**Kick-off: precision reducers for robot joints, with a pinion-and-rack drive**

A supplier of drive parts to robot and machine builders wants a family of reducers that its customers bolt into their own arms, and a rack drive for linear axes. It will take 200 of each type a year. One of each also travels as a sample set, which must stay under 50 kg.

**Joint reducers** (endless turning, lost motion under 1.5 arcmin, rated output torque):
- Hollow: 490 Nm, 120:1. A 28 mm cable bundle passes through the axis and past the motor. Within 240 mm diameter, motor mounting included.
- Medium: 245 Nm, 41:1, within 165 mm diameter.
- Small, three versions, each 78 Nm and 49:1: inline, within 110 mm diameter; right-angle, under 120 mm deep along its output axis, motor included; flat, under 60 mm high.

Each output carries the arm without a bearing in the host. Grease stays in at any attitude, in oil mist.

**Rack drive:** a 3.56:1 gearhead, 25 Nm, pushing 800 N, with no free play between pinion and rack. Customers also want a guided bench axis that they can push by hand over at least 600 mm, no longer than 950 mm, and loose samples of straight, heavier and curved rack.

**Motors** (the customer's, up to 3,000 rpm, plain shafts unless stated):
- Hollow, medium and rack drive: 80 mm frame, pilot 70 x 3, M6 on a 90 mm circle, shaft 19 x 40.
- Inline and right-angle: 55 mm frame, pilot 40 x 2.5, M5 on a 63 mm circle, shaft 9 x 20.
- Flat: a keyed 10 mm shaft that enters from the output side.

**Cost:** aim for a factory cost of 500 euros for a small reducer and 1,800 for the hollow one.

**Means:** we are a mid-sized precision engineering firm with sheet-metal, machining, gear-cutting and grinding departments. Foundries, forges, moulders, sinterers, heat treaters, profile grinders, platers and bearing houses are within reach.

**Design reasoning**

**What the brief comes down to**

Lost motion is the hard target. 1.5 arcmin is 0.02 mm at a radius of 50 mm. The motors have to give 490/120 = 4.1 Nm on the hollow unit, 245/41 = 6.0 Nm on the medium, 78/49 = 1.6 Nm on the small ones and 25/3.56 = 7.0 Nm on the gearhead, all before losses.

**1. Backlash belongs where the ratio divides it**

A planetary output stage is the obvious choice. With module 1.5, backlash of 0.04 module and planets on a 50 mm radius, it loses 0.06/50 rad = 4.1 arcmin. That fails.

I use lobed discs that orbit inside a ring of pins. Gears drive them from the fast side, so the gears' backlash is divided by the pin count. On the hollow unit:
- Lobes: 2 × 0.002/(40 × 1.5) rad = 0.23 arcmin.
- Planet mesh: 0.06/22.5/40 rad = 0.23 arcmin.
- Motor pinion mesh: 0.06/47.25/34.3 rad = 0.13 arcmin.

The sum is 0.6 arcmin. The small core gives 0.8.

**2. Three cranks, not one central eccentric**

A single eccentric driven straight by the motor would need about 120 pins for 120:1. On the 77 mm pin radius they would lie 4 mm apart, with no room for 6 mm pins. With gears ahead of it fewer pins would do, but it also needs separate pins to take the turning out of the discs, and their play adds to the lost motion.

Three cranks, each with two opposed eccentrics, do both jobs and leave the centre free. A sun drives them through three planets, so the ratio is 1 + pins × planet/sun:
- Hollow: 40 pins, 36 and 30 teeth, then 63/18 from the motor: 120.2.
- Medium: 40 pins, 30 and 30 teeth: 41.
- Small: 24 pins, 24 and 48 teeth: 49.

Planets sit on hexagons. Their tooth counts are multiples of six, so they are in time on any flat.

**3. Crank loads at full torque**

Each eccentric takes a share of the disc's torque and a share of the orbiting force. Hollow: 245/(3 × 0.0495) + 245/(3 × 40 × 0.0015) = 3.0 kN. Medium: 122.5/(3 × 0.03) + 122.5/(3 × 40 × 0.001) = 2.4 kN. Small: 39/(3 × 0.018) + 39/(3 × 24 × 0.001) = 1.3 kN. Close-packed needle cages, 20 x 26 x 12, 17 x 23 x 10 and 12 x 17 x 6, take this load, to which the pins' radial push is added; their life is to be tested. The crank ends run in taper bearings on the hollow unit and in needle cups on the others.

**4. The carrier holds the arm**

Two thin angular-contact bearings, back to back, carry the output flange and its hold plate. Their rings also stop the pins endwise. Three posts pass through windows in the discs and join flange and plate with screws and dowels.

**5. Cables past a solid-shaft motor**

The customer's motor has no hollow shaft, so it stands beside the tube. The axis offset is 60.75 mm. The 80 mm mount therefore starts 20.75 mm from the centre and clears the tube's 16.5 mm bore radius. Its far corners reach 106.3 mm, inside the 120 allowed. A double gear turns round the fixed tube, which keeps the cables off the teeth.

**6. One small core, three bodies**

Three separate small reducers would mean three sets of discs, cranks and planets at 200 units each. The cost target decides for one core, built 600 times a year.
- **Right-angle:** the bevel pair goes ahead of the sun. At the output its 0.0375 mm of backlash on a 12.5 mm radius would cost 10 arcmin; ahead of 49:1 it costs 0.2.
- **Flat:** the keyed hub lies in the output face, and the sun sits at the rear end of its shaft.

On the medium unit the gears lie in the thickness of the output flange, so they need no gear room behind the core. A 5 mm lid closes them in: without it only the host's arm would hold their grease, and fingers could reach the teeth. The arm's six M5 screws and three dowels pass through the lid into the flange.

**7. Gripping a plain motor shaft**

A slit hub and a clamp collar grip the shaft. A plugged hole in the mount's side admits the key. The hollow unit, the medium unit and the gearhead share one input shaft and one mount, again for cost.

**8. Rack without play**

An ordinary rack of module 5 with the same backlash rule has 0.2 mm of play. I use twelve 8 mm rollers at 16 mm pitch, running on cycloid flanks cut without play and with relieved roots. The pitch radius is 30.56 mm, so 800 N needs 24.4 Nm.

The gearhead is one planetary stage, 1 + 69/27 = 3.56. Its front bearing carries 800 × (39 + 47)/47 = 1.46 kN from the thrust alone.

On the bench axis an eccentric axle with 0.3 mm of throw presses the pinion into the rack. The rail is 800 mm long with two guide blocks. The rack is two 416 mm lengths, which suits our mill's travel.

**How the pieces are made**

At 200 a year I cut from bar and plate. A die for a cover at, say, 20,000 euros over five years adds 20 euros a piece, and every seat still needs machining.

- Housings, carriers, hold plates, the medium unit's lid: 42CrMo4, turned, bearing seats ground. Pin grooves are reamed as full holes, then bored open.
- Discs: 100Cr6, milled and hardened, faces and crank bores ground.
- Cranks and most gears: 16MnCr5, case-hardened. These gears are hobbed, so each row needs run-out; the hollow unit's large wheel is therefore shrunk on separately. The gearhead's ring gear is shaped in its 42CrMo4 body.
- Covers, mounts and the stand's beam, feet and side plates: 6061 aluminium, about a third of steel's weight, anodised.
- Pinion bodies: 7075. The key presses with 25/0.007/(15 × 2) = 119 N/mm².
- Racks: C45, milled, teeth induction-hardened.
- Lobes and rack flanks go to a profile grinder for the last cut.

**Bought parts**

Bearings, ring pins, rollers, needle cages, mitre gears, the rail with its blocks, FKM seals and O-rings, collars, circlips, screws, dowels and shims. Three slim output seals are moulded to order. There is no wiring; the only cable provision is the hollow tube.

**Assembly**

1. Fit the front main bearing and crank bearings to the output flange; lower the housing over them.
2. Load the pins, the front disc and its cages, the cranks in phase, then the rear cages and the rear disc turned over.
3. Add the rear bearing, a picked shim and the hold plate, which slips over the posts' dowels; screw it.
4. Press on the planets and fit their circlips. Press in the output seal. Dowel and screw the output plate onto the inline and right-angle units.
5. Fit the cover over its O-ring, then the input, mount and clamp collar. The hollow unit's double gear, the medium unit's sun shaft and the flat unit's input shaft with its sun go in before the cover; on the right-angle unit the sun shaft and its bevel gear go into the case first.
6. Fill with grease and plug. On the medium unit, pack the gears in the face with grease, spread flange sealant round them and round every hole, and screw on the lid, lined up by loose pins in its dowel holes.
7. Gearhead: planets and carrier first, pinion last. Bench axis: turn the eccentric axle until the play is gone, then lock it.

For service, each unit has a grease inlet and an outlet. The medium unit's face gears are greased with the arm and the lid off.

**Check against the brief**

- Ratios: met, 120.2, 41, 49 and 3.56.
- Torques and 800 N: to be tested. On the small core three M4 screws of class 8.8 hold about 3 × 4.1 × 0.15 = 1.8 kN by friction against 2.05 kN at the posts. They would slip onto the dowels, which have 0.01 mm of room in the hold plate. Class 12.9 holds about 3 × 7 × 0.15 = 3.2 kN; the parts list names no class yet and must ask for it.
- Lost motion: 0.6 arcmin on hollow and medium, 0.8 on inline and flat, 1.0 on right-angle by calculation; to be tested. It depends on the bought-in profile grinding. The sums leave out elastic wind-up and any play left in the graded needles; both must be added before release.
- Cable bundle: met, 33 mm bore for 28 mm.
- Diameters: met, 213, 145 and 95 mm against 240, 165 and 110.
- Right-angle depth: met, 101 mm against 120. Flat height: met, 53 mm against 60.
- Arm carried without a host bearing: drawn so, on two main bearings; the permissible tilting moment isn't shown. It is to be worked out from their ratings, compared with the arm's load, which the buyer must give, and tested.
- Grease and oil mist: to be tested. The medium unit's lid and its sealant close the gear face, so this doesn't depend on the host's arm. On the flat unit only a sealed ball bearing closes the input; if it leaks, a shaft seal must be added round the hub, within the height still free.
- Play between pinion and rack: to be tested along the whole travel. On the bench axis the eccentric axle takes it out; with the gearhead the host must set the centre distance.
- Bench axis: met, 715 mm travel (at least 600), 832 mm long (at most 950).
- Loose samples: met; the heavier and curved racks have no pinions yet.
- Motor faces and shafts: met, with pilots of 70 and 40, circles of 90 and 63 and bores of 19, 9 and a keyed 10 mm; on the flat unit the host holds the motor.
- Endless turning: met, no reducer has a stop. 3,000 rpm: to be tested for heat and seal wear.
- Sample set: met by estimate, about 43 kg against 50; to be weighed.
- 200 a year: not shown. The processes suit it, but the hours per piece must be set against our machines' capacity. None of the pieces we make needs a casting or moulding tool; the three slim seals need a mould at their supplier.
- Cost: not costed; a costing against the 500 and 1,800 euros is due before release. The shared core, the shared input and the lack of casting tools serve it.

Trade-offs, and points that stay open:
- Motors of these frames reach the rated torques only at their short-time peak. This is open: the buyer must give the motors' torque curves and say how long full torque lasts; if it is continuous, stronger motors are needed.
- The gearhead's backlash alone gives about 6 arcmin, or 0.05 mm at the rack.
- The small crank cups carry at least 78/(3 × 0.018 × 2) = 722 N each, so their life is open: it must be calculated from their rating and the arm's duty cycle, which the brief doesn't give, and then needs an endurance test.
- Picked shims and graded needles cost assembly time.

design.py (build123d, millimetres) builds the pieces and their assembly, and ends with product, the parts list, where each made piece names the folder of its shop programs. Its other words: bodies: what moves as one, the first standing still; joins: how the copies of a body hold; joints: a tree, each at 0 in the pose drawn; stops: copies that meet at the end of a range; loops: pins that close a linkage; couples: gears, screws, belts and cables; order: each copy with the way it comes from, and how far; show: about six seconds of the product at work; stands: false if it is held, hung or bolted down; mounted: what a wall, door or bench holds; part_of: the larger machine; yearly: how many are made in a year; spec: the ratings, loads, sizes and flows of such a product; drives: what moves each axis. Part 1 of 3:

FILE: design.py
"""A  large hollow reducer, offset motor, 120:1        D  small right-angle reducer, 49:1
B  medium reducer, planets in its face, 41:1        E  small drum reducer, keyed hub in its face, 49:1
C  small inline reducer, 49:1                       F  planetary gearhead, 3.56:1, with a roller pinion

In A to E a sun drives three planets, each on a crank with two opposed eccentrics. The cranks make two lobed
discs orbit in a ring of pins; each orbit turns the discs, and with them the carrier, back by one lobe."""
import cmath
import math
from collections import defaultdict, namedtuple
from functools import cache
from types import SimpleNamespace as Sizes

from build123d import *


# ---------------------------------------------------------------- shop standards
EDGE = 0.3  # lead-in on turned edges, bored seats, reamed holes and the ends of teeth
GAP = 0.2  # running room between faces
SLIP = 0.02  # slip fits come off the shaft
PILOT, LARGE_PILOT = 0.03, 0.05  # spigots of the covers, g6; f6 on the largest
SNUG = 0.02  # the main bearings' seats, m5 and N6; the larger seats in aluminium, N7; the key's seat, P9
FIRM = 0.01  # dowels, m6; smaller bearings' seats, k5 and M6
CUP_FIT = 0.03  # taper cups, round which the load turns, P7
TIGHT = 0.04  # the rollers' drawn cups come so much over size
SHIM = 0.5  # nominal; each is picked, in steps of 0.01, to set its bearings' preload
FACE_CORD, GROOVE_WIDE, GROOVE_DEEP = 1.5, 2, 1.15  # O-rings between flat faces, squeezed by 23%
REAM_ROOM = 0.8  # under a blind reamed hole
BACKLASH = 0.04  # of the module, in each mesh; half of it comes off each gear
PITCH = {3: 0.5, 4: 0.7, 5: 0.8, 6: 1, 8: 1.25}  # ISO metric coarse
CLEAR = {3: 3.4, 4: 4.5, 5: 5.5, 6: 6.6, 8: 9}
SINK = {3: 6, 4: 8, 5: 9.5, 6: 11, 8: 14}
CAP_HEAD = {3: (5.5, 2.5), 4: (7, 3), 5: (8.5, 4), 6: (10, 5), 8: (13, 6)}  # ISO 4762: head, key
Clip = namedtuple("Clip", "thick groove lug back")
CLIP = {5: Clip(0.6, 4.8, 2.5, 1.1), 8: Clip(0.8, 7.6, 3.2, 1.5), 10: Clip(1, 9.6, 3.3, 1.8), 17: Clip(1, 16.2, 3.8, 2.3),
        20: Clip(1.2, 19, 4, 2.6), 30: Clip(1.5, 28.6, 5, 3.5)}  # DIN 471
KEYWAY = {10: (3, 1.4), 14: (5, 2.3)}  # DIN 6885: width, depth in the hub
PORT, PORT_LONG, PORT_DEEP = 5, 5, 6.5  # each unit has a grease inlet and an outlet; their set screws tighten on the step at the end of the thread
Ring = namedtuple("Ring", "bore outer wide")  # bearings, seals and needle cages
BEARING = {"688": Ring(8, 16, 5), "698": Ring(8, 19, 6), "6800": Ring(10, 19, 5), "6901": Ring(12, 24, 6),
           "6803": Ring(17, 26, 5), "6903": Ring(17, 30, 7), "6804": Ring(20, 32, 7), "6004": Ring(20, 42, 12), "6806": Ring(30, 42, 7),
           "6708": Ring(40, 50, 6), "6709": Ring(45, 55, 6), "30202": Ring(15, 35, 11.75), "HK0808": Ring(8, 12, 8), "HK1210": Ring(12, 16, 10),
           "HK1214-RS": Ring(12, 18, 14)}
OPEN_BEARINGS = ("6708", "6709")  # A's centre gear runs in the grease
Needles = namedtuple("Needles", "d count wall seal")
NEEDLES = {"HK0808": Needles(1.5, 15, 0.5, 0), "HK1210": Needles(1.5, 21, 0.5, 0), "HK1214-RS": Needles(2, 17, 1, 2)}
NEEDLE_PITCH, CAGE_RIM = 1.2, 0.5  # in the cages: from needle to needle, in diameters; the rim at each end
# A gear is pressed on a hexagon that is tight across its flats, and a circlip on the round tip secures it.
Drive = namedtuple("Drive", "flats long tip tight")
TIP_LAND = 1  # beyond the circlip's groove
SOCKET_CORNER = 0.5  # in hardened hexagon bores

# ---------------------------------------------------------------- the three cycloidal cores; z = 0 lies between the discs
# Nothing in a core is left slack: the pins fill their grooves, and the needles are picked, in steps of 0.002, to run without play on the ground journals and
# eccentrics. The lobes' play and the gears' backlash leave 0.6 arcmin at the outputs of A and B, 0.8 at C and E, and 1 at D.
LOBE_PLAY = 0.002
THRUST = 0.5  # hardened washers, which hold crank, cages and discs endwise where the crank runs in needle cups
CRANK_FLOAT, CUP_SUNK = 0.1, 0.1  # between the washers; the cups lie under the plates' faces, clear of them
WINDOW_ROOM = 0.3
THIRDS = (0, 120, 240)  # cranks
POSTS = (60, 180, 300)
THROW_AT = 90  # with this timing the rear disc is the front one turned over
# Suns and planets have a multiple of six teeth, so a planet is in time with its eccentrics on whichever flat it goes.


def core(**sizes):
    c = Sizes(**sizes)
    c.half = c.disc + GAP  # from the middle to the main bearings
    c.back = c.half + c.main.wide
    c.crank_r = c.module * (c.sun + c.planet) / 2
    c.journal, c.cups = BEARING[c.crank_bearing], c.crank_bearing in NEEDLES
    c.face = c.half + THRUST * c.cups  # the inner faces of the carrier's two plates
    c.seat_deep = c.journal.wide + CUP_SUNK * c.cups
    c.cheek = c.half - CRANK_FLOAT / 2 * c.cups  # the eccentrics' outer faces
    c.ring_bore = 2 * c.pin_r + 0.3
    c.abut = c.main.bore + (c.main.outer - c.main.bore) * 0.3  # shoulder for the main bearing's inner ring
    c.rear = -c.back - c.lip  # the hold plate's rear face
    return c


SMALL = core(name="Small", pins=24, pin_r=31.5, pin=4, throw=1, disc=6, eye=14, main=Ring(55, 68, 7), lip=2.1, crank_bearing="HK0808", cage=Ring(12, 17, 6),
             module=0.5, sun=24, planet=48, drive=Drive(6, 5, 5, FIRM), gear_z=-15.8, post_r=19, post=10, post_long=4,
             screw=(4, 12), screws_at=(3,), dowel=(3, 12), dowel_at=-3.5)
MEDIUM = core(name="Medium", pins=40, pin_r=53, pin=4, throw=1, disc=10, eye=25, main=Ring(90, 115, 13), lip=2.5, crank_bearing="HK1214-RS", cage=Ring(17, 23, 10),
              module=1, sun=30, planet=30, drive=Drive(10, 7, 8, SNUG), gear_z=27, post_r=31, post=20, post_long=13,
              screw=(6, 20), screws_at=(-9.5, 9.5), dowel=(5, 20), dowel_at=0)
LARGE = core(name="Large", pins=40, pin_r=77, pin=6, throw=1.5, disc=12, eye=46, main=Ring(140, 166, 13), lip=5, crank_bearing="30202", cage=Ring(20, 26, 12),
             module=1.5, sun=36, planet=30, drive=Drive(12.5, 9, 10, SNUG), gear_z=-31, post_r=48, post=30, post_long=22,
             screw=(8, 25), screws_at=(-13, 13), dowel=(8, 24), dowel_at=0)

# ---------------------------------------------------------------- motor inputs; z = 0 is the mount's front face
BEARING_IN_MOUNT = 2  # the input bearing stands this far out of the cover, and pilots the mount
SEAL_Z = -3
RELIEF_LONG = 5  # chip room behind a blind keyway
# A collar clamps the slit hub on the motor's plain shaft, so that the motor's own bearings steady the input; its key goes in through the mount's side.
CLAMP_SLIT, KEY_HOLE, PLUG_SQUEEZE = 1.5, 7, 0.5
SERVO_55 = Sizes(side=55, corner=4, pilot=40, circle=63, thread=5, shaft=9, shaft_long=20, bearing="6903", seal=Ring(20, 30, 4.5), neck=9,
                 clamp=Ring(12, 30, 8), clamp_screw=(4, 10), slit=2, short=3, collar=1.3, drive=SMALL.drive, gear_z=10.2, floor=7.5, web=7.5, o_ring=35,
                 screw=(3, 16), grip=11.5, screw_r=27, screws_at=(31, 121, 211, 301))  # 55 mm servo frame: pilot 40 x 2.5, circle 63, shaft 9 x 20
SERVO_80 = Sizes(side=80, corner=6, pilot=70, circle=90, thread=6, shaft=19, shaft_long=40, bearing="6806", seal=Ring(32, 42, 7), neck=16,
                 clamp=Ring(22, 42, 15), clamp_screw=(6, 16), slit=3, short=4, collar=3.8, drive=LARGE.drive, gear_z=12.5, floor=10, web=10.5, o_ring=47,
                 screw=(4, 16), grip=10.5, screw_r=29.5, screws_at=(60, 105, 150, 210, 255, 300))  # 80 mm servo frame: pilot 70 x 3, circle 90, shaft 19 x 35 or 40
INLINE_MOUNT, ANGLE_MOUNT, LARGE_MOUNT = 19, 22.5, 32.5  # lengths; each hub ends short of the motor's face, clear of its pilot
MOUNT_SINK = {INLINE_MOUNT: INLINE_MOUNT - SERVO_55.grip, ANGLE_MOUNT: 4}

# ---------------------------------------------------------------- the outsides, in the frames of their cores
SIXTEEN = tuple(22.5 * k for k in range(16))
BETWEEN = (56.25, 123.75, 236.25, 303.75)
A = Sizes(core=LARGE, face=44.2, head=145, rim=39.2, body=181, outer=208, flange=(-0.8, -16.8), spigot=175, spigot_z=-28, seal=Ring(145, 170, 13), cord=2,
          bolt=6, bolt_r=97.5, bolts_at=tuple(11.25 * k for k in range(32) if k % 4), screw=(5, 12), screw_r=97.5, screws_at=tuple(range(0, 360, 45)), grip=4.5,
          red=-26.8, step=184, step_z=-33, tail=176, cavity=156, rear=-68, port_r=60, ports_at=(90, 270), under_mount=(11.25, 22.5, 337.5, 348.75),
          recess=85, recess_deep=7, tube_seal=Ring(38, 62, 7), eye=44, taps=(8, 57, 12), dowels=(8, 50.5, 8), small_taps=(4, 37, 7),
          tube_bore=33, tube_collar=44, sleeve_bore=39.5, sleeve_seat=48, sleeve_end=-48.5, wheel=63, pinion=18, wheel_hub=64, wheel_front=-41.5,
          wheel_shrink=0.08, tube_press=0.06, wave=Ring(40.2, 43, 1), wave_free=2.2)
A.offset = LARGE.module * (A.wheel + A.pinion) / 2
A.wheel_z = A.rear + SERVO_80.gear_z
B = Sizes(core=MEDIUM, face=37.2, head=106, rim=30.2, body=125, outer=145, flange=(8.2, -7.8), spigot=122, spigot_z=-24, seal=Ring(106, 118, 6), cord=2,
          bolt=5, bolt_r=67.5, bolts_at=SIXTEEN, screw=(4, 16), screw_r=67, screws_at=BETWEEN, grip=10,
          red=-26.8, tail=124, cavity=110, rear=-40, port_r=48, ports_at=(0, 180),
          pocket=36, pocket_z=26.5, taps=(5, 41.5, 10), taps_apart=20, dowels=(8, 39, 10), lid=5, lid_screw=(3, 8), lid_sink=3, lid_r=(25, 47.5), sun_shank=19.5)
C = Sizes(core=SMALL, face=27.2, head=66, rim=19.7, body=78, outer=95, flange=(-1.8, -10.8), spigot=74, spigot_z=-15.2, seal=Ring(66, 74, 4), cord=1.5,
          bolt=3, bolt_r=44, bolts_at=SIXTEEN, screw=(3, 12), screw_r=42.5, screws_at=BETWEEN, grip=7,
          red=-22.8, tail=72, cavity=66, rear=-31, mount_turn=-12, ports_at=(191.25, 11.25), port_z=-19,
          plate=74, plate_thick=7, plate_recess=1.5, plate_screw=(4, 6), plate_r=29.5, plate_sink=4, plate_dowel=(5, 10), plate_dowel_in=7,
          plate_dowel_r=19.7, taps=(4, 6), taps_apart=22, pilot=22, pilot_deep=1)
D = Sizes(axis_z=-41.5, block_x=53.5, plate=10, spigot=30, cord=1.5, nose_x=16.5, room_x=10.5, room_z=-28.3, toe_room=(26, 2), lip=0.8, blend=9, mount_screw=(3, 35),
          teeth=20, module=1.25, tooth_wide=6, toe=9, drive=Drive(9, 7, 8, FIRM), gear_hub=17.5, backlash=0.03, shank=12, input_shank=14,
          passage=3, passage_r=13, passages_at=(120, 240), port_at=180, port_z=-45,
          cap=47, cap_thick=5, cap_screw=(3, 8), cap_sink=3, cap_r=19.5)
D.heel = D.toe + D.drive.long
D.mount_x = D.block_x + D.plate
E = Sizes(core=SMALL, face=22.2, head=65, rim=18.2, body=95, outer=95, flange=(18.2, -8.8), spigot=74, spigot_z=-15.2, seal=Ring(65, 80, 4), cord=1.5,
          bolt=3, bolt_r=44, bolts_at=SIXTEEN, screw=(3, 20), screw_r=42.5, screws_at=BETWEEN, grip=15,
          ring_z=-19.8, rear=-28.8, floor=-24, ledge=49, ledge_z=-21.6, port_r=28.5, ports_at=(90, 270), lid_spigot=4,
          rim_taps_at=(11.25, 33.75, 78.75, 281.25, 326.25, 348.75), seams=(7.2, -3.8),
          sinks=(11, 24, 3), taps=(5, 26, 6), taps_apart=30, dowels=(5, 23, 6), recess=28, recess_deep=1.5, bearing_z=15.7, eye=18,
          hub=19, hub_top=24.2, bore=10, bore_deep=14)
F = Sizes(module=0.7, sun=27, planet=21, ring=69, nose=58, nose_long=12, body=70, front=-23, shoulder=-97, spigot=55, cord=1.5, rear=-125,
          flange=76, flange_thick=8, flange_corner=7, flange_circle=88, flange_thread=5, red=72, screw=(3, 30), screw_r=31.5, screws_at=(0, 82.5, 127.5, 180, 232.5, 277.5),
          seal=Ring(20, 42, 7), bearing_z=-45, web=46, web_thick=7, pin_head=11, pin_head_thick=1.2, needle=Ring(6, 9, 8),
          scallop=14, scallop_deep=4, scallop_z=-62, floor=9, ports_at=(165, 315), port_z=-113.5)  # z = 0 is the middle of its pinion
F.pin_r = F.module * (F.sun + F.planet) / 2
F.gear_z = F.rear + SERVO_80.gear_z
F.web_z = F.gear_z + SERVO_80.drive.long + 3.5  # clear of the sun's circlip

# ---------------------------------------------------------------- roller pinion, racks and stand
PINION = Sizes(rollers=12, pitch=16, roller=8, outer=77, wide=42, gap=18, hub=42, spigot=34, spigot_long=2, bore=14, eye=19, mouth=22,
               cup=Ring(8, 12, 10), screw=(3, 12), screw_r=13.5, sink=5, dowel=(3, 8), key=(5, 20))
PINION.r = PINION.rollers * PINION.pitch / math.tau
ROOT_RELIEF = 0.5  # the flanks have no play and the roots are relieved, so that a pinion can be preloaded with rollers on opposite flanks
FLANK_ARCS = 4  # follow the cycloid within 0.002
RACK = Sizes(pitch=16, thick=16, line=25, tip=9, teeth=26, hole_z=9, hole_first=16, hole_pitch=96, screw=(5, 16),
             dowel=(5, 16), dowel_off=40)  # line: the pitch line's height
RACK_STARTS = (0, RACK.teeth * RACK.pitch)  # the stand's rack is two lengths, end to end, for the mill's travel
SHORT_RACK_TEETH = 15
HEAVY_RACK = Sizes(pitch=25, thick=19, line=42.5, tip=14, teeth=10, hole_z=15, hole_first=25, hole_pitch=200, screw=(8, 25))
SEGMENT = Sizes(pitch=20, round=56, teeth=21, thick=20, inner=141, tip=8, hole=10.5, hole_r=157, teeth_a_hole=3)
BEAM = Sizes(long=len(RACK_STARTS) * RACK.teeth * RACK.pitch, wide=32, under=18, top=48, lip=14, rib=2)
END_FOOT = Sizes(long=50, wide=83, toe=13, slope=8, at=(25, BEAM.long - 30), taps=[(6, 9, 28)])  # tapped from below, to bolt the stand down
MID_FOOT = Sizes(long=24, wide=74, toe=7, slope=3, at=(332, 516), taps=[])
FOOT_SCREW, FOOT_SCREW_Y, FOOT_SINK = (5, 16), 8, 10
RAIL = Sizes(long=800, wide=15, high=10, waist=12.6, pitch=40, hole=3.5, sink=4.5, z=33, screw=(3, 12),
             block=(42, 32), top=16, under=4, holes=(20, 25), hole_deep=4, blocks_at=(-22, 22))  # miniature 15, with two blocks
STOP_SCREW, STOP_OFF, STOP_Z = (6, 12), 5.5, 43  # cap screws whose heads stop the carriage at the rail's ends
CHEEK_UNDER = 16
FRONT_CHEEK = Sizes(thick=8, side=[(29, 62)], crown=12)  # a guard, clamped on the axle's end
REAR_CHEEK = Sizes(thick=14, side=[(44, 50), (25, 62)], blend=8, crown=18, screw=(3, 12), sink=5.5)  # carries the axle
CARRIAGE_X = 449
# The axle's spigot is eccentric: turned by its hexagon, it presses the pinion into the rack, and the screw at its rear locks it
AXLE = Sizes(d=12, bearing="HK1210", collar=27, flats=24, spigot=20, throw=0.3, lock=(8, 16), washer=Ring(8.4, 24, 2),
             screw=(5, 12), sink=4, front=-22, pilot=1.5, sleeve=18.6, cup_sunk=0.5)
AXLE.z = BEAM.top + RACK.line + PINION.r
AXLE.rear = BEAM.wide / 2 + RAIL.top


def pose(x, y, z, yaw, tilt=0, spin=0):
    return Pos(x, y, z) * Rot(0, 0, yaw) * Rot(tilt, 0, 0) * Rot(0, 0, spin)


A_AT, A_TURN = pose(-237, -29, 139.2, 36, 50, 40) * Pos(0, 0, -A.face), -27.5
B_AT, B_TURN = pose(30.5, 97.5, 98.9, 31, 52, 0) * Pos(0, 0, -B.face), -34
C_AT, C_TURN = pose(34.5, -97, 66.65, 40.5, 56.5, 9) * Pos(0, 0, -C.face), 18
D_AT, D_TURN = pose(-102, -194, 70.7, 35, 61, 179) * Pos(0, 0, -C.face), -12
E_AT, E_TURN = pose(9.5, -280, -E.rear, 0), 5
F_AT = pose(241, 222, SERVO_80.side / 2, -52, 90) * Pos(0, 0, -PINION.wide / 2)
STAND_AT = pose(-93, 243, 0, 33.5)
SEGMENT_AT = pose(374, -146, 0, 186)
HEAVY_RACK_AT, SHORT_RACKS_AT = pose(483, 365, 0, 34), (pose(402, 202, 0, 22), pose(439, 80, 0, 22))


# ================================================================ sketches and features that many pieces share
UP, DOWN = (0, 0, 1), (0, 0, -1)
# kind: drill, tap, ream, flat, seat or groove; way: out of the metal; seats and reamed holes have a lead-in, unless they are sharp
Holes = namedtuple("Holes", "kind d deep at way through sharp", defaults=(UP, False, False))


def polar(r, angles, z=0, x=0):
    return [(x + r * math.cos(math.radians(a)), r * math.sin(math.radians(a)), z) for a in angles]


def either_side(angles, apart):
    return [a + side * apart for a in angles for side in (-1, 1)]


def shoulder(ring):
    """The bore of a shoulder that touches a bearing's outer ring only."""
    return round(2 * (ring.outer - (ring.outer - ring.bore) * 0.23) + 0.49) / 2


def seat_for(ring):
    return ring.outer - FIRM


def journal_for(ring):
    return ring.bore + (FIRM if ring.bore > 10 else FIRM / 2)


def broken(profile):
    """A turned outline (diameter, z), listed counter-clockwise, with its outer corners chamfered; a third number is a chamfer of its own."""
    points, out = [complex(p[0] / 2, p[1]) for p in profile], []
    for k, p in enumerate(points):
        a, b = points[k - 1] - p, points[(k + 1) % len(points)] - p
        size = min(profile[k][2] if len(profile[k]) > 2 else EDGE, 0.45 * abs(a), 0.45 * abs(b))
        corner = size and p.real > 0 and (a.conjugate() * b).imag < -0.9 * abs(a) * abs(b)
        out += [p + size * a / abs(a), p + size * b / abs(b)] if corner else [p]
    return [(2 * p.real, p.imag) for p in out]


def section(profile):
    """The half section of a turned piece, to revolve about z."""
    with BuildSketch(Plane.XZ) as half:
        Polygon(*[(d / 2, z) for d, z in broken(profile)], align=None)
    return half.sketch


def tube(bore, outer, low, high):
    return [(bore, low), (outer, low), (outer, high), (bore, high)]


def tap_drill_deep(h):
    return h.deep + 2 * PITCH[h.d]


def groove_outline(h):
    with BuildSketch(Plane(origin=h.at[0], z_dir=h.way)) as ring:
        Circle(h.d / 2 + GROOVE_WIDE)
        Circle(h.d / 2, mode=Mode.SUBTRACT)
    return ring.sketch


def has_lead_in(h):
    return h.kind in ("seat", "ream") and not h.sharp


def cut_holes(*groups):
    """Cuts the holes into the part that is being built. Blind holes are drilled on, flat, past the tap or reamer."""
    for h in groups:
        if h.kind == "groove":
            extrude(groove_outline(h), h.deep, dir=-Vector(h.way), mode=Mode.SUBTRACT)
            continue
        with Locations(*[Plane(origin=at, z_dir=h.way) for at in h.at]):
            Cylinder(h.d / 2, h.deep, align=(Align.CENTER, Align.CENTER, Align.MAX), mode=Mode.SUBTRACT)
            if has_lead_in(h):
                Cone(h.d / 2 - EDGE, h.d / 2 + EDGE, 2 * EDGE, align=(Align.CENTER, Align.CENTER, Align.MAX), mode=Mode.SUBTRACT)
            if h.kind == "tap" and not h.through:
                Cylinder((h.d - PITCH[h.d]) / 2, tap_drill_deep(h), align=(Align.CENTER, Align.CENTER, Align.MAX), mode=Mode.SUBTRACT)
            if h.kind == "ream" and not h.through:
                Cylinder(h.d / 2 - 0.1, h.deep + REAM_ROOM, align=(Align.CENTER, Align.CENTER, Align.MAX), mode=Mode.SUBTRACT)


def sunk(screw, thick, sink, at, way):
    """Clearance holes with counterbores, for cap screws."""
    return [Holes("drill", CLEAR[screw], thick, at, way, True), Holes("flat", SINK[screw], sink, at, way)]


def tapped_for(screw, grip, at, way):
    d, long = screw
    return Holes("tap", d, math.ceil(2 * (long - grip + 1.5 * PITCH[d])) / 2, at, way)


def xy(p):
    return p.real, p.imag


def turn(degrees):
    return cmath.rect(1, math.radians(degrees))


def flank(module, teeth, top, bottom, backlash, steps=1):
    """An involute flank as (radius, angle from the tooth's middle), from the root to the tip, with so many steps on each side of the pitch circle."""
    pitch, angle = module * teeth / 2, math.radians(20)
    base, root, tip = pitch * math.cos(angle), pitch - bottom * module, pitch + top * module
    start = base if base > root + 0.05 else root

    def half(r):
        press = math.acos(min(base / r, 1))
        return (math.pi / 2 - backlash / 2) / teeth + math.tan(angle) - angle - math.tan(press) + press

    radii = [low + (high - low) * k / steps for low, high in ((start, pitch), (pitch, tip)) for k in range(steps)]
    return [(r, half(r)) for r in [root] * (start > root) + radii + [tip]]


def repeated(line, places):
    return [place * edge for place in places for edge in line.edges()]


def all_round(count):
    return [Rot(0, 0, 360 * k / count) for k in range(count)]


def gear(module, teeth, z=0, top=1, bottom=1.25, backlash=BACKLASH):
    """A spur gear's outline at the height z, with a tooth on +x."""
    side = flank(module, teeth, top, bottom, backlash, 2)
    up, down = ([xy(cmath.rect(r, way * a)) for r, a in side] for way in (-1, 1))
    with BuildLine() as tooth:
        for points in (up, down):
            ThreePointArc(*points[-3:])
            ThreePointArc(*points[-5:-2])
            if len(points) > 5:
                Line(*points[:2])
        Line(up[-1], down[-1])
        Line(down[0], xy(complex(*up[0]) * turn(360 / teeth)))
    return Pos(0, 0, z) * upward(repeated(tooth, all_round(teeth)))


def upward(edges):
    """The face inside these edges, looking up."""
    face = Face(Wire(edges))
    return face if face.normal_at().Z > 0 else -face


def hexagon(flats, z, corner=0):
    with BuildSketch(Plane.XY.offset(z)) as six:
        RegularPolygon(flats / 2, 6, major_radius=False)
        if corner:
            fillet(six.vertices(), corner)
    return six.sketch


def keyway(bore, z):
    wide, deep = KEYWAY[bore]
    with BuildSketch(Plane.XY.offset(z)) as slot:
        Rectangle(bore / 2 + deep, wide, align=(Align.MIN, Align.CENTER))
    return slot.sketch


def square(side, corner, z):
    with BuildSketch(Plane.XY.offset(z)) as flat:
        Rectangle(side, side)
        chamfer(flat.vertices(), corner)
    return flat.sketch


def groove(d, z, way=1):
    """A circlip's groove in a shaft of d, from z on in that way, as points of a rising outline."""
    low, high = sorted((z, z + way * (CLIP[d].thick + 0.1)))
    return [(d, low, 0), (CLIP[d].groove, low), (CLIP[d].groove, high), (d, high, 0)]


def tip_long(drive):
    return CLIP[drive.tip].thick + 0.1 + TIP_LAND


def hexagon_seat(drive, z, way):
    """The seat that becomes a hexagon, from its shoulder at z, in that way, to its lead-in."""
    seat, mouth, end = round(drive.flats * 1.12, 1), drive.flats - 2 * EDGE, z + way * drive.long
    return [(seat, z), (seat, end - way * (seat - mouth) / 2, 0), (mouth, end, 0)]


def gear_end(drive, z, way):
    """A shaft's end beyond the shoulder at z, in that way: the gear's seat, the circlip's groove and the tip."""
    clip = z + way * drive.long
    slot, end = groove(drive.tip, clip, way)[::way], clip + way * tip_long(drive)
    return [*hexagon_seat(drive, z, way), *slot[1:], (drive.tip, end), (0, end)][::way]


def flats_waste(flats, z):
    """What the mill takes off a round to leave a hexagon."""
    with BuildSketch(Plane.XY.offset(z)) as waste:
        Circle(flats * 0.6)
        RegularPolygon(flats / 2, 6, major_radius=False, mode=Mode.SUBTRACT)
    return waste.sketch


def hexagon_waste(drive, z):
    return flats_waste(drive.flats + drive.tight, z)


def add_teeth(module, teeth, low, high):
    """Adds a row of teeth, with their ends chamfered, to the part that is being built."""
    tip = module * (teeth + 2)
    extrude(gear(module, teeth, low), high - low)
    for z, way in ((low, 1), (high, -1)):
        corner = [(tip - 4 * EDGE, z - way * EDGE, 0), (tip + 2 * EDGE, z - way * EDGE, 0), (tip + 2 * EDGE, z + way * 2 * EDGE, 0)]
        revolve(section(corner[::way]), Axis.Z, mode=Mode.SUBTRACT)


def hex_gear(module, teeth, drive, *dish):
    """A gear with a hexagon bore, countersunk where the shaft enters; its circlip may lie in a dish."""
    with BuildPart() as wheel:
        add_teeth(module, teeth, 0, drive.long + sum(h.deep for h in dish))
        cut_holes(Holes("seat", drive.flats - 0.1, drive.long, [(0, 0, 0)], DOWN), *dish)
        extrude(hexagon(drive.flats, 0, SOCKET_CORNER), drive.long, mode=Mode.SUBTRACT)
    return wheel.part


def turned(profile, *holes):
    """A piece that is only turned and drilled."""
    with BuildPart() as piece:
        revolve(section(profile), Axis.Z)
        cut_holes(*holes)
    return piece.part


# ================================================================ the cycloidal cores
def lobe(c, steps=48):
    """Points of a lobe from root to root: the pins' path as the disc sees it, less a pin's radius."""
    points = []
    for j in range(steps + 1):
        part = j / steps - 0.1 * math.sin(math.tau * j / steps)
        t = (part * math.tau - math.radians(THROW_AT)) / (c.pins - 1)
        orbit = c.throw * turn(THROW_AT) * cmath.rect(1, c.pins * t)
        normal = cmath.rect(c.pin_r, t) - c.pins * orbit
        points.append(xy(cmath.rect(c.pin_r, t) - orbit - (c.pin / 2 + LOBE_PLAY) * normal / abs(normal)))
    return points


def posts(c, z, room=0):
    with BuildSketch(Plane.XY.offset(z)) as three:
        with PolarLocations(c.post_r, len(POSTS), POSTS[0]):
            SlotCenterToCenter(c.post_long, c.post + 2 * room, rotation=90)
    return three.sketch


def on_posts(c, offsets, z):
    return [(*xy(complex(c.post_r, v) * turn(a)), z) for a in POSTS for v in offsets]


def disc_holes(c):
    """The crank bores, with a lead-in on both sides, and the eye."""
    bores = [Holes("seat", c.cage.outer, c.disc, polar(c.crank_r, THIRDS, side * c.disc / 2), (0, 0, side), True) for side in (1, -1)]
    return [*bores, Holes("flat", c.eye, c.disc, [(0, 0, c.disc / 2)], UP, True)]


def disc_outline(c):
    with BuildLine() as one:
        Spline(*lobe(c))
    return upward(repeated(one, all_round(c.pins - 1)))


def disc(c):
    with BuildPart() as part:
        extrude(disc_outline(c), c.disc / 2, both=True)
        extrude(posts(c, 0, c.throw + WINDOW_ROOM), c.disc, both=True, mode=Mode.SUBTRACT)  # windows for the carrier's posts
        cut_holes(*disc_holes(c))
    return part.part


def crank_way(c):
    return 1 if c.gear_z > 0 else -1


def crank_profile(c, middle):
    """The crank's round parts, with this diameter between its journals."""
    way, d = crank_way(c), c.journal.bore if c.cups else journal_for(c.journal)
    plain = -way * (c.face + c.seat_deep)
    line = [(0, plain), (d, plain), (d, -way * c.cheek), (middle, -way * c.cheek, 0), (middle, way * c.cheek, 0), (d, way * c.cheek), (d, c.gear_z)]
    return (line + gear_end(c.drive, c.gear_z, way)[::way])[::way]


def crank_tip(c):
    return c.gear_z + crank_way(c) * (c.drive.long + tip_long(c.drive))


def crank_centre(c):
    return Holes("drill", min(c.drive.tip / 2 - 1, 3), tip_long(c.drive), [(0, 0, crank_tip(c))], (0, 0, crank_way(c)))


def eccentric(c, side):
    """An eccentric's outline about its own axis, with the lead-in for its cage."""
    return [(0, 0), (c.cage.bore, 0, 0), (c.cage.bore, side * c.cheek), (0, side * c.cheek)][::side]


def crank(c):
    with BuildPart() as part:
        revolve(section(crank_profile(c, c.journal.bore - 1)), Axis.Z)
        for side in (1, -1):  # the eccentrics, half a turn apart
            revolve(Pos(side * c.throw, 0) * section(eccentric(c, side)), Axis((side * c.throw, 0, 0), UP))
        extrude(hexagon_waste(c.drive, c.gear_z), crank_way(c) * c.drive.long, mode=Mode.SUBTRACT)
        cut_holes(crank_centre(c))
    return part.part


def crank_seats(c, z, way, through=None, shim=0):
    """The crank bearings' seats, each with a shoulder: blind, or through this thickness."""
    ring, at = c.journal, polar(c.crank_r, THIRDS, z)
    relief, deeper, seat = (ring.bore + 1.5, 0.3, seat_for(ring)) if c.cups else (shoulder(ring), 1, ring.outer - CUP_FIT)
    return [Holes("flat", relief, through or c.seat_deep + deeper, at, way, bool(through)), Holes("seat", seat, c.seat_deep + shim, at, way)]


def hold_grip(c):
    return -c.rear - c.face - c.screw[0] - 0.5


def hold_plate_profile(c):
    outside = [(c.abut, c.rear), (c.abut, -c.back - SHIM), (c.main.bore + SNUG, -c.back - SHIM), (c.main.bore + SNUG, -c.face, 0.5)]
    if c is MEDIUM:
        return [(c.eye, c.rear), *outside, (c.eye, -c.face)]
    ring = BEARING["688" if c is SMALL else "6709"]  # the sun's bearing; of the small units only E has one
    top = c.rear + ring.wide
    return [(seat_for(ring), c.rear), *outside, (shoulder(ring), -c.face), (shoulder(ring), top), (seat_for(ring), top)]


def hold_plate_holes(c):
    thick = -c.rear - c.face
    return [*crank_seats(c, -c.face, UP, thick, 0 if c.cups else SHIM), Holes("ream", c.dowel[0] + SLIP, thick, on_posts(c, [c.dowel_at], -c.face), UP, True),
            *sunk(c.screw[0], thick, thick - hold_grip(c), on_posts(c, c.screws_at, c.rear), DOWN)]


def post_circle(c):
    return 2 * math.ceil(math.hypot(c.post_r, c.post_long / 2) + c.post / 2 + 0.5)


def carrier_outside(u, top):
    """A carrier from the disc side up to its face: the main bearing's seat, its shoulder and the seal's track."""
    c = u.core
    step = [(c.abut, c.back), (c.abut, c.back + 0.5), (u.head, c.back + 0.5)] if c.abut < u.head else [(u.head, c.back)]
    return [(c.main.bore + SNUG, c.face, 0.5), (c.main.bore + SNUG, c.back), *step, (u.head, top, 0.5)]


def carrier_holes(c, through=None):
    return [*crank_seats(c, c.face, DOWN, through), tapped_for(c.screw, hold_grip(c), on_posts(c, c.screws_at, -c.face), DOWN),
            Holes("ream", c.dowel[0] - FIRM, c.dowel[1] / 2, on_posts(c, [c.dowel_at], -c.face), DOWN)]


def carrier(c, profile, holes):
    with BuildPart() as part:
        revolve(section(profile), Axis.Z)
        extrude(posts(c, -c.face), 2 * c.face)
        cut_holes(*holes)
    return part.part


def seal_floor(u):
    return u.rim - u.seal.wide - GAP


def housing_profile(u, ring_bore=None):
    c, (front, rear) = u.core, u.flange
    bore, seat, spigot = ring_bore or c.ring_bore, c.main.outer - SNUG, u.spigot - (LARGE_PILOT if u is A else PILOT)
    if u.body < u.outer:
        outside = [(u.outer, rear, 0.6), (u.outer, front, 0.6), (u.body, front), (u.body, u.rim, 0.8)]
    else:  # a plain drum, with two fine vee grooves
        vees = [p for z in u.seams[::-1] for p in ((u.outer, z - 0.4, 0), (u.outer - 0.4, z, 0), (u.outer, z + 0.4, 0))]
        outside = [(u.outer, rear, 0.4), *vees, (u.outer, u.rim, 0.5)]
    return [(seat, u.spigot_z), (spigot, u.spigot_z, 0.6), (spigot, rear), *outside, (u.seal.outer, u.rim), (u.seal.outer, seal_floor(u)),
            (seat, seal_floor(u)), (seat, c.half), (bore, c.half, 0), (bore, -c.half, 0), (seat, -c.half)]


def pin_angles(c):
    return [360 * k / c.pins for k in range(c.pins)]


def housing_holes(u):
    c, (front, rear) = u.core, u.flange
    mouth, way = (front, UP) if u is E else (rear, DOWN)
    holes = [Holes("ream", c.pin, 2 * c.half, polar(c.pin_r, pin_angles(c), -c.half), DOWN, True, sharp=True),
             Holes("drill", CLEAR[u.bolt], front - rear, polar(u.bolt_r, u.bolts_at, mouth), way, True),
             tapped_for(u.screw, u.grip, polar(u.screw_r, u.screws_at, rear), DOWN)]
    return holes + ([Holes("tap", u.bolt, 3 * u.bolt, polar(u.bolt_r, u.rim_taps_at, front))] if u is E else [])


def o_ring_seat(u, z, way=-1):
    """The mouth of a pilot bore at z, with the recess that squeezes its O-ring by 23%."""
    wide, floor = u.spigot + round(1.54 * u.cord, 1), z + way * 1.4 * u.cord
    return [(wide, z), (wide, floor), (u.spigot, floor)]


def cover_front(u):
    """A cover from the rear of its red rim, over its face, down into its cavity."""
    front, pilot_floor = u.flange[1], u.spigot_z - 0.5
    return [(u.outer, u.red, 1), (u.outer, front, 0.5), *o_ring_seat(u, front), (u.spigot, pilot_floor), (u.cavity, pilot_floor)]


def cover_holes(u, bolts_at=None):
    thick = u.flange[1] - u.red
    return [Holes("drill", CLEAR[u.bolt], thick, polar(u.bolt_r, bolts_at or u.bolts_at, u.red), DOWN, True),
            *sunk(u.screw[0], thick, thick - u.grip, polar(u.screw_r, u.screws_at, u.red), DOWN)]


def input_seat(m, rear, floor=None):
    """The input bearing's seat in a cover's floor, as points that go down its bore."""
    ring = BEARING[m.bearing]
    top = rear + ring.wide - BEARING_IN_MOUNT
    return [(shoulder(ring), rear + (floor or m.floor)), (shoulder(ring), top), (ring.outer - SNUG, top), (ring.outer - SNUG, rear)]


def mount_taps(m, rear, x=0, turned_by=0):  # blind, so that the grease stays in
    return tapped_for(m.screw, m.grip, polar(m.screw_r, [a + turned_by for a in m.screws_at], rear, x), DOWN)


def port(at, way, wall):
    """A grease port: the drill goes through the wall, and the thread ends short of it."""
    return [Holes("drill", PORT - PITCH[PORT], wall + 1, [at], way, True), Holes("tap", PORT, PORT_DEEP, [at], way)]


def rear_ports(u, wall):
    return [h for at in polar(u.port_r, u.ports_at, u.rear) for h in port(at, DOWN, wall)]


def side_ports(outer, cavity, angles, z):
    return [h for at, way in zip(polar(outer / 2, angles, z), polar(1, angles)) for h in port(at, way, (outer - cavity) / 2)]


@cache
def make_small_disc():
    return disc(SMALL)


@cache
def make_medium_disc():
    return disc(MEDIUM)


@cache
def make_large_disc():
    return disc(LARGE)


@cache
def make_small_crank():
    return crank(SMALL)


@cache
def make_medium_crank():
    return crank(MEDIUM)


@cache
def make_large_crank():
    return crank(LARGE)


@cache
def make_small_planet():
    return hex_gear(SMALL.module, SMALL.planet, SMALL.drive)


MEDIUM_PLANET_DISH = Holes("flat", 20, 1, [(0, 0, MEDIUM.drive.long + 1)])  # the circlip lies in it


@cache
def make_medium_planet():
    return hex_gear(MEDIUM.module, MEDIUM.planet, MEDIUM.drive, MEDIUM_PLANET_DISH)


@cache
def make_large_planet():
    return hex_gear(LARGE.module, LARGE.planet, LARGE.drive)


@cache
def make_small_sun():
    return hex_gear(SMALL.module, SMALL.sun, SMALL.drive)


@cache
def make_small_hold_plate():
    return turned(hold_plate_profile(SMALL), *hold_plate_holes(SMALL))


@cache
def make_medium_hold_plate():
    return turned(hold_plate_profile(MEDIUM), *hold_plate_holes(MEDIUM))


@cache
def make_large_hold_plate():
    return turned(hold_plate_profile(LARGE), *hold_plate_holes(LARGE))


# ================================================================ motor inputs
def keyed_bore(bore, z, deep, way):
    """A blind bore from z in that way, with chip room behind its keyway, from its floor to its mouth."""
    floor, room = z + way * deep, bore + 2 * KEYWAY[bore][1] + 1
    far, near = floor - way, floor - way * RELIEF_LONG
    return [(0, floor), (bore, floor), (bore, far, 0), (room, far), (room, near), (bore, near, 0), (bore, z, 0.5)]


def clamp_z(m, long):
    """The middle of the clamp collar, in a mount of this length."""
    return m.short - long + m.clamp.wide / 2


def clamp_arm(m):
    """From the axis to the clamp's screw."""
    return (m.clamp.bore + m.clamp.outer) / 4


def clamp_seat(m):
    """From the collar's slit to the head of its screw."""
    return 0.75 * m.clamp_screw[0]


def slit_deep(m):
    return m.clamp.wide - 0.5


def input_profile(m, long, front=None):
    """An input shaft for a mount of this length: clamp hub, seal track, bearing seat, circlip groove, and the neck up to its gear."""
    ring, end, floor = BEARING[m.bearing], m.short - long, m.shaft_long + 1 - long
    clip = ring.wide - BEARING_IN_MOUNT
    top = clip + CLIP[ring.bore].thick + 0.1 + m.collar
    hub = [(0, floor), (m.shaft, floor), (m.shaft, end, 0.5), (m.clamp.bore - SLIP, end), (m.clamp.bore - SLIP, end + m.clamp.wide)]
    return [*hub, (m.seal.bore, end + m.clamp.wide, 1), (m.seal.bore, -BEARING_IN_MOUNT), (journal_for(ring), -BEARING_IN_MOUNT),
            (journal_for(ring), clip, 0), *groove(ring.bore, clip)[1:], (ring.bore, top),
            *(front(top) if front else [(m.neck, top), (m.neck, m.gear_z), *gear_end(m.drive, m.gear_z, 1)])]


def input_shaft(m, long, profile, drive, gear_z):
    with BuildPart() as shaft:
        revolve(section(profile), Axis.Z)
        with BuildSketch(Plane.XY.offset(m.short - long)):  # four slits make the hub a collet
            Rectangle(m.clamp.outer, m.slit)
            Rectangle(m.slit, m.clamp.outer)
        extrude(amount=slit_deep(m), mode=Mode.SUBTRACT)
        extrude(hexagon_waste(drive, gear_z), drive.long, mode=Mode.SUBTRACT)
    return shaft.part


def key_hole(m, long):  # in line with the clamp's screw
    wall = m.side / 2 - math.sqrt((m.pilot / 2) ** 2 - (clamp_arm(m) + KEY_HOLE / 2) ** 2)
    return Holes("drill", KEY_HOLE, math.ceil(wall), [(-m.side / 2, clamp_arm(m), clamp_z(m, long))], (-1, 0, 0), True)


def mount_holes(m, long):
    ring, front, rear = BEARING[m.bearing], [(0, 0, 0)], [(0, 0, -long)]
    bores = [Holes("flat", m.pilot, long - m.web, rear, DOWN), Holes("seat", m.seal.outer, m.web + SEAL_Z, [(0, 0, -m.web)], DOWN),
             Holes("flat", shoulder(ring), -SEAL_Z, front, UP, True), Holes("seat", ring.outer, BEARING_IN_MOUNT, front), Holes("groove", m.o_ring, GROOVE_DEEP, front),
             Holes("tap", m.thread, 2 * m.thread, polar(m.circle / 2, range(45, 360, 90), -long), DOWN)]
    if long in MOUNT_SINK:
        return bores + sunk(m.screw[0], long, MOUNT_SINK[long], polar(m.screw_r, m.screws_at, -long), DOWN)
    return bores + [Holes("drill", CLEAR[m.screw[0]], m.web, polar(m.screw_r, m.screws_at, -m.web), DOWN, True)]


def mount(m, long):
    with BuildPart() as part:
        extrude(square(m.side, m.corner, 0), -long)
        chamfer(part.edges().filter_by(Axis.Z, reverse=True), EDGE)
        cut_holes(*mount_holes(m, long), key_hole(m, long))
    return part.part


@cache
def make_inline_input_shaft():
    return input_shaft(SERVO_55, INLINE_MOUNT, input_profile(SERVO_55, INLINE_MOUNT), SERVO_55.drive, SERVO_55.gear_z)


@cache
def make_large_input_shaft():
    return input_shaft(SERVO_80, LARGE_MOUNT, input_profile(SERVO_80, LARGE_MOUNT), SERVO_80.drive, SERVO_80.gear_z)


@cache
def make_inline_motor_mount():
    return mount(SERVO_55, INLINE_MOUNT)


@cache
def make_angle_motor_mount():
    return mount(SERVO_55, ANGLE_MOUNT)


@cache
def make_large_motor_mount():
    return mount(SERVO_80, LARGE_MOUNT)


# ================================================================ A, the hollow reducer
A_RECESS_Z = A.face - A.recess_deep
A_SEAL_Z = A_RECESS_Z - A.tube_seal.wide
A_CARRIER = [(A.eye, LARGE.face, 0), *carrier_outside(A, A.face), (A.recess, A.face, 0.8), (A.recess, A_RECESS_Z), (A.tube_seal.outer, A_RECESS_Z),
             (A.tube_seal.outer, A_SEAL_Z), (A.eye, A_SEAL_Z)]
A_CARRIER_HOLES = [*carrier_holes(LARGE), Holes("tap", A.taps[0], A.taps[2], polar(A.taps[1], range(0, 360, 40), A.face)),
                   Holes("ream", A.dowels[0], A.dowels[2], polar(A.dowels[1], POSTS, A.face)),
                   Holes("tap", A.small_taps[0], A.small_taps[2], polar(A.small_taps[1], range(30, 360, 60), A_RECESS_Z))]
A_FLOOR = A.rear + SERVO_80.floor
TUBE_SEAT = BEARING["6708"].bore
A_COVER = [(TUBE_SEAT, A.rear), (A.tail, A.rear, 0.5), (A.tail, A.step_z), (A.step, A.step_z, 1), (A.step, A.red), *cover_front(A), (A.cavity, A_FLOOR), (TUBE_SEAT, A_FLOOR)]
A_PORTS = rear_ports(A, SERVO_80.floor)
# The host centres on the housing's body, in front of the flange. The four holes under the motor mount are tapped, for bolts from the host's side.
A_COVER_HOLES = [*cover_holes(A, [a for a in A.bolts_at if a not in A.under_mount]), mount_taps(SERVO_80, A.rear, A.offset),
                 Holes("tap", A.bolt, A.flange[1] - A.red, polar(A.bolt_r, A.under_mount, A.red), DOWN, True),
                 Holes("flat", shoulder(BEARING["6806"]), SERVO_80.floor + 0.5, [(A.offset, 0, A.rear)], DOWN),
                 Holes("seat", BEARING["6806"].outer - SNUG, BEARING["6806"].wide - BEARING_IN_MOUNT, [(A.offset, 0, A.rear)], DOWN)]
WHEEL_SEAT_Z = A.wheel_z + BEARING["6708"].wide
WAVE_Z = A.wheel_z - A.wave.wide  # the rear bearing slides on the tube, and a wave spring behind it takes up the stack
CENTRE_TUBE = [(A.tube_bore, A.rear), (TUBE_SEAT + A.tube_press, A.rear, 0.6), (TUBE_SEAT + A.tube_press, A_FLOOR), (A.tube_collar, A_FLOOR), (A.tube_collar, WAVE_Z),
               (TUBE_SEAT - SLIP, WAVE_Z), (TUBE_SEAT - SLIP, WHEEL_SEAT_Z), (A.tube_seal.bore, WHEEL_SEAT_Z),
               (A.tube_seal.bore, A_RECESS_Z + 1, 0.8), (A.tube_bore, A_RECESS_Z + 1)]
SUN_TOP, SUN_UNDER = LARGE.gear_z, A.wheel_front
SLEEVE_TOP = LARGE.rear + BEARING["6709"].wide
CENTRE_GEAR = [(A.sleeve_bore, A.sleeve_end), (A.sleeve_seat + A.wheel_shrink, A.sleeve_end, 0.6), (A.sleeve_seat + A.wheel_shrink, SUN_UNDER), (A.sleeve_seat, SUN_UNDER),
               (A.sleeve_seat, LARGE.rear), (journal_for(BEARING["6709"]), LARGE.rear), (journal_for(BEARING["6709"]), SLEEVE_TOP), (A.sleeve_bore, SLEEVE_TOP)]
WHEEL_TOP = A.wheel_z + SERVO_80.drive.long
CENTRE_WHEEL = [(BEARING["6708"].outer - FIRM, A.wheel_z), (A.wheel_hub, A.wheel_z, 0), (A.wheel_hub, A.wheel_front), (A.sleeve_seat, A.wheel_front), (A.sleeve_seat, WHEEL_SEAT_Z),
                (BEARING["6708"].outer - FIRM, WHEEL_SEAT_Z)]


@cache
def make_large_housing():
    return turned(housing_profile(A), *housing_holes(A))


@cache
def make_large_output_flange():
    return carrier(LARGE, A_CARRIER, A_CARRIER_HOLES)


@cache
def make_large_cover():
    return turned(A_COVER, *A_COVER_HOLES, *A_PORTS)


@cache
def make_centre_tube():
    return turned(CENTRE_TUBE)


def gear_on_sleeve(module, teeth, low, high, profile, eye):
    with BuildPart() as part:
        add_teeth(module, teeth, low, high)
        cut_holes(Holes("flat", eye, high - low, [(0, 0, high)]))
        revolve(section(profile), Axis.Z)
    return part.part


@cache
def make_centre_gear():
    return gear_on_sleeve(LARGE.module, LARGE.sun, SUN_UNDER, SUN_TOP, CENTRE_GEAR, A.sleeve_seat - 2)


@cache
def make_centre_wheel():  # shrunk on the centre gear, so that the hob can run out of both rows
    return gear_on_sleeve(LARGE.module, A.wheel, A.wheel_z, WHEEL_TOP, CENTRE_WHEEL, A.wheel_hub - 2)


@cache
def make_motor_pinion():
    return hex_gear(LARGE.module, A.pinion, SERVO_80.drive)


# ================================================================ B, the medium reducer
SUN_RING = BEARING["6804"]
B_SEAT_Z = B.pocket_z - SUN_RING.wide
B_LID_SCREWS_AT = polar(B.lid_r[0], POSTS, B.face) + polar(B.lid_r[1], range(30, 360, 60), B.face)
B_CARRIER = [(shoulder(SUN_RING), MEDIUM.face, 0), *carrier_outside(B, B.face), (B.pocket, B.face), (B.pocket, B.pocket_z), (SUN_RING.outer - FIRM, B.pocket_z),
             (SUN_RING.outer - FIRM, B_SEAT_Z), (shoulder(SUN_RING), B_SEAT_Z)]
B_CARRIER_HOLES = [*carrier_holes(MEDIUM, B.pocket_z - MEDIUM.face), Holes("flat", B.pocket, B.face - B.pocket_z, polar(MEDIUM.crank_r, THIRDS, B.face)),
                   Holes("tap", B.taps[0], B.taps[2], polar(B.taps[1], either_side(POSTS, B.taps_apart), B.face)),
                   Holes("ream", B.dowels[0], B.dowels[2], polar(B.dowels[1], POSTS, B.face)),
                   tapped_for(B.lid_screw, B.lid - B.lid_sink, B_LID_SCREWS_AT, UP)]
# The lid shuts the gears in; the host's bolts and dowels pass through it into the flange.
B_LID_TOP = B.face + B.lid
B_LID_HOLES = [*sunk(B.lid_screw[0], B.lid, B.lid_sink, [(x, y, B_LID_TOP) for x, y, _ in B_LID_SCREWS_AT], UP),
               Holes("drill", CLEAR[B.taps[0]], B.lid, polar(B.taps[1], either_side(POSTS, B.taps_apart), B_LID_TOP), UP, True),
               Holes("ream", B.dowels[0] + SLIP, B.lid, polar(B.dowels[1], POSTS, B_LID_TOP), UP, True)]
B_COVER = [(B.tail, B.rear, 1), (B.tail, B.red), *cover_front(B), (B.cavity, B.rear + SERVO_80.floor), *input_seat(SERVO_80, B.rear)]
B_COVER_HOLES = [*cover_holes(B), mount_taps(SERVO_80, B.rear)]
B_PORTS = rear_ports(B, SERVO_80.floor)
# The input shaft's hexagon is pressed into the sun shaft's socket; the two run as one shaft on two bearings, one in the cover and one behind the sun.
SOCKET_Z = B.rear + SERVO_80.gear_z + GAP
SOCKET_DEEP = SERVO_80.drive.long + RELIEF_LONG
B_SUN_TOP = MEDIUM.gear_z + MEDIUM.drive.long + 2
SUN_SHAFT = [(0, SOCKET_Z + SOCKET_DEEP), (15, SOCKET_Z + SOCKET_DEEP), (15, SOCKET_Z + SERVO_80.drive.long), (12.4, SOCKET_Z + SERVO_80.drive.long, 0), (12.4, SOCKET_Z, 0.5),
             (B.sun_shank, SOCKET_Z), (B.sun_shank, B_SEAT_Z - 1, 0), (SUN_RING.bore + FIRM, B_SEAT_Z, 0), (SUN_RING.bore + FIRM, B.pocket_z), (SUN_RING.bore + 3, B.pocket_z),
             (SUN_RING.bore + 3, B_SUN_TOP, 0), (0, B_SUN_TOP)]


@cache
def make_medium_housing():
    return turned(housing_profile(B), *housing_holes(B))


@cache
def make_medium_output_flange():
    return carrier(MEDIUM, B_CARRIER, B_CARRIER_HOLES)


@cache
def make_medium_cover():
    return turned(B_COVER, *B_COVER_HOLES, *B_PORTS)


@cache
def make_medium_lid():
    return turned(tube(0, B.head, B.face, B_LID_TOP), *B_LID_HOLES)


@cache
def make_medium_sun_shaft():
    with BuildPart() as shaft:
        add_teeth(MEDIUM.module, MEDIUM.sun, MEDIUM.gear_z, B_SUN_TOP)
        revolve(section(SUN_SHAFT), Axis.Z)
        extrude(hexagon(SERVO_80.drive.flats, SOCKET_Z, SOCKET_CORNER), SERVO_80.drive.long, mode=Mode.SUBTRACT)
    return shaft.part


# ================================================================ C and D, the small reducers
# The output plate is centred on the carrier by its recess and doweled to it. The host's six M4 pass through it into the carrier, beside its own three.
PLATE_BACK = C.face - C.plate_thick
PLATE_Z = PLATE_BACK + C.plate_recess  # the carrier's face
PLATE_WEB = C.face - PLATE_Z
PLATE_GRIP = PLATE_WEB - C.plate_sink
HOST_BOLTS_AT = either_side(POSTS, C.taps_apart)
C_CARRIER = [(0, SMALL.face), *carrier_outside(C, PLATE_Z), (0, PLATE_Z)]
C_CARRIER_HOLES = [*carrier_holes(SMALL), tapped_for(C.plate_screw, PLATE_GRIP, polar(C.plate_r, POSTS, PLATE_Z), UP),
                   Holes("tap", *C.taps, polar(C.plate_r, HOST_BOLTS_AT, PLATE_Z)),
                   Holes("ream", C.plate_dowel[0] - FIRM, C.plate_dowel_in, polar(C.plate_dowel_r, POSTS, PLATE_Z))]
OUTPUT_PLATE = [(0, PLATE_Z), (C.head + SLIP, PLATE_Z), (C.head + SLIP, PLATE_BACK), (C.plate, PLATE_BACK), (C.plate, C.face, 0.5), (C.pilot, C.face),
                (C.pilot, C.face - C.pilot_deep), (0, C.face - C.pilot_deep)]
OUTPUT_PLATE_HOLES = [*sunk(C.plate_screw[0], PLATE_WEB, C.plate_sink, polar(C.plate_r, POSTS, C.face), UP),
                      Holes("ream", C.plate_dowel[0] - FIRM, PLATE_WEB, polar(C.plate_dowel_r, POSTS, C.face), UP, True),
                      Holes("drill", CLEAR[C.taps[0]], PLATE_WEB, polar(C.plate_r, HOST_BOLTS_AT, C.face), UP, True)]
C_FLOOR = C.rear + SERVO_55.floor
C_COVER = [(C.tail, C.rear, 1), (C.tail, C.red), *cover_front(C), (C.cavity, C_FLOOR), *input_seat(SERVO_55, C.rear)]
C_COVER_HOLES = [*cover_holes(C), mount_taps(SERVO_55, C.rear, turned_by=C.mount_turn)]
C_PORTS = side_ports(C.outer, C.cavity, C.ports_at, C.port_z)

SIDE_INPUT = Location(Plane(origin=(D.mount_x, 0, D.axis_z), x_dir=(0, 0, 1), z_dir=(-1, 0, 0)))  # the frame of D's mount
HEEL_Z, HEEL_RING, UPPER_RING = D.axis_z - D.heel, BEARING["698"], BEARING["6800"]
UPPER_LIP_Z = C_FLOOR - D.lip  # a picked shim at each end of the sun shaft sets the bevels' mesh
UPPER_SEAT_Z = UPPER_LIP_Z - SHIM - UPPER_RING.wide
CAP_SEAT_Z = HEEL_Z - HEEL_RING.wide - SHIM
BLOCK_REAR = D.axis_z - SERVO_55.side / 2
BLOCK_FACE = [(D.block_x, 0, D.axis_z)]
OVER_BLOCK = (0, 22.5, 337.5)
CASE_FLOOR_Z = C_FLOOR - 4
CASE_FACE = [(0, 0, C.flange[1])]
CASE_REAR = [(0, 0, BLOCK_REAR)]
O_RING_WIDE, O_RING_FLOOR = o_ring_seat(C, C.flange[1])[1]
CAP_O_RING_WIDE, CAP_O_RING_FLOOR = o_ring_seat(D, BLOCK_REAR, 1)[1]
CAP_SCREWS_AT = range(45, 360, 90)
CAP_GRIP = D.cap_thick - D.cap_sink

# Grease goes in at the bevels, through two passages in the floor, and out beside the planets.
D_PORTS = [*side_ports(SERVO_55.side, D.spigot, [D.port_at], D.port_z), *side_ports(C.outer, C.cavity, C.ports_at[:1], C.port_z)]
CASE_HOLES = [Holes("flat", C.cavity, C.flange[1] - C_FLOOR, CASE_FACE), Holes("seat", C.spigot, C.flange[1] - C.spigot_z + 0.5, CASE_FACE),
              Holes("flat", O_RING_WIDE, C.flange[1] - O_RING_FLOOR, CASE_FACE), *cover_holes(C, [a for a in SIXTEEN if a not in OVER_BLOCK]),
              Holes("tap", C.bolt, 2 * C.bolt, polar(C.bolt_r, OVER_BLOCK, C.flange[1])),
              Holes("seat", D.spigot, D.room_z - BLOCK_REAR, CASE_REAR, DOWN, sharp=True), Holes("flat", CAP_O_RING_WIDE, CAP_O_RING_FLOOR - BLOCK_REAR, CASE_REAR, DOWN),
              Holes("seat", seat_for(UPPER_RING), UPPER_LIP_Z - D.room_z, [(0, 0, D.room_z)], DOWN), Holes("flat", shoulder(UPPER_RING), D.lip, [(0, 0, C_FLOOR)], UP, True),
              Holes("drill", D.passage, C_FLOOR - D.room_z, polar(D.passage_r, D.passages_at, C_FLOOR), UP, True),
              tapped_for(D.cap_screw, CAP_GRIP, polar(D.cap_r, CAP_SCREWS_AT, BLOCK_REAR), DOWN),
              Holes("groove", SERVO_55.o_ring, GROOVE_DEEP, BLOCK_FACE, (1, 0, 0)),
              Holes("seat", D.spigot, D.block_x - D.room_x, BLOCK_FACE, (1, 0, 0)), Holes("flat", *D.toe_room, [(D.room_x, 0, D.axis_z)], (1, 0, 0)),
              tapped_for(D.mount_screw, ANGLE_MOUNT - MOUNT_SINK[ANGLE_MOUNT] + D.plate,
                         [tuple((SIDE_INPUT * Pos(p)).position) for p in polar(SERVO_55.screw_r, SERVO_55.screws_at, D.plate)], (1, 0, 0))]
NOSE_Z, NOSE_RING = D.mount_x - D.nose_x, BEARING["6901"]
NOSE_SEAT_Z = NOSE_Z - NOSE_RING.wide
BEVEL_Z = D.mount_x - D.heel
BLOCK_BORE = [(seat_for(NOSE_RING), NOSE_Z), (seat_for(NOSE_RING), NOSE_SEAT_Z), (shoulder(NOSE_RING), NOSE_SEAT_Z), (shoulder(NOSE_RING), D.plate - 1.5),
              *input_seat(SERVO_55, 0, D.plate - 1.5)]
BLOCK_HUB = 38
BLOCK_NOSE = [(D.spigot - SLIP, D.plate), (D.spigot - SLIP, NOSE_Z, 0.6)]
BLOCK_HOLES = [Holes("drill", CLEAR[D.mount_screw[0]], D.plate, polar(SERVO_55.screw_r, SERVO_55.screws_at, 0), DOWN, True)]
ANGLE_INPUT = input_profile(SERVO_55, ANGLE_MOUNT, lambda top: [(D.input_shank, top), (D.input_shank, NOSE_SEAT_Z), (journal_for(NOSE_RING), NOSE_SEAT_Z),
                                                                  (journal_for(NOSE_RING), BEVEL_Z), *gear_end(D.drive, BEVEL_Z, 1)])
SUN_UNDER_Z = SMALL.gear_z - SMALL.drive.long
TOE_Z = D.axis_z - D.toe
ANGLE_SUN_SHAFT = [(0, HEEL_Z - HEEL_RING.wide), (journal_for(HEEL_RING), HEEL_Z - HEEL_RING.wide), (journal_for(HEEL_RING), HEEL_Z), *hexagon_seat(D.drive, TOE_Z, -1)[1::-1],
                   (D.shank, TOE_Z), (D.shank, UPPER_SEAT_Z), (journal_for(UPPER_RING), UPPER_SEAT_Z), (journal_for(UPPER_RING), SUN_UNDER_Z),
                   *gear_end(SMALL.drive, SUN_UNDER_Z, 1)]
CAP_REAR = BLOCK_REAR - D.cap_thick
BEARING_CAP = [(0, CAP_REAR), (D.cap, CAP_REAR, 0.6), (D.cap, BLOCK_REAR), (D.spigot - PILOT, BLOCK_REAR), (D.spigot - PILOT, HEEL_Z, 0.6), (seat_for(HEEL_RING), HEEL_Z),
               (seat_for(HEEL_RING), CAP_SEAT_Z), (shoulder(HEEL_RING), CAP_SEAT_Z), (shoulder(HEEL_RING), CAP_SEAT_Z - 1), (0, CAP_SEAT_Z - 1)]
BEARING_CAP_HOLES = sunk(D.cap_screw[0], D.cap_thick, D.cap_sink, polar(D.cap_r, CAP_SCREWS_AT, CAP_REAR), DOWN)


@cache
def make_small_housing():
    return turned(housing_profile(C), *housing_holes(C))


@cache
def make_small_carrier():
    return carrier(SMALL, C_CARRIER, C_CARRIER_HOLES)


@cache
def make_output_plate():
    return turned(OUTPUT_PLATE, *OUTPUT_PLATE_HOLES)


@cache
def make_inline_cover():
    return turned(C_COVER, *C_COVER_HOLES, *C_PORTS)


def case_outline(d, z):
    """The angle case seen along its output axis: a round of d, blended into the block that carries the motor."""
    with BuildSketch(Plane.XY.offset(z)) as flat:
        Circle(d / 2)
        Rectangle(D.block_x, SERVO_55.side, align=(Align.MIN, Align.CENTER))
        if d > SERVO_55.side:
            fillet([v for v in flat.vertices() if 0 < v.X < D.block_x - 1 and abs(abs(v.Y) - SERVO_55.side / 2) < 0.01], D.blend)
    return flat.sketch


CASE_LEVELS = [(SERVO_55.side, BLOCK_REAR, CASE_FLOOR_Z), (C.tail, CASE_FLOOR_Z, C.red), (C.outer, C.red, BLOCK_REAR + SERVO_55.side)]  # block, floor, flange
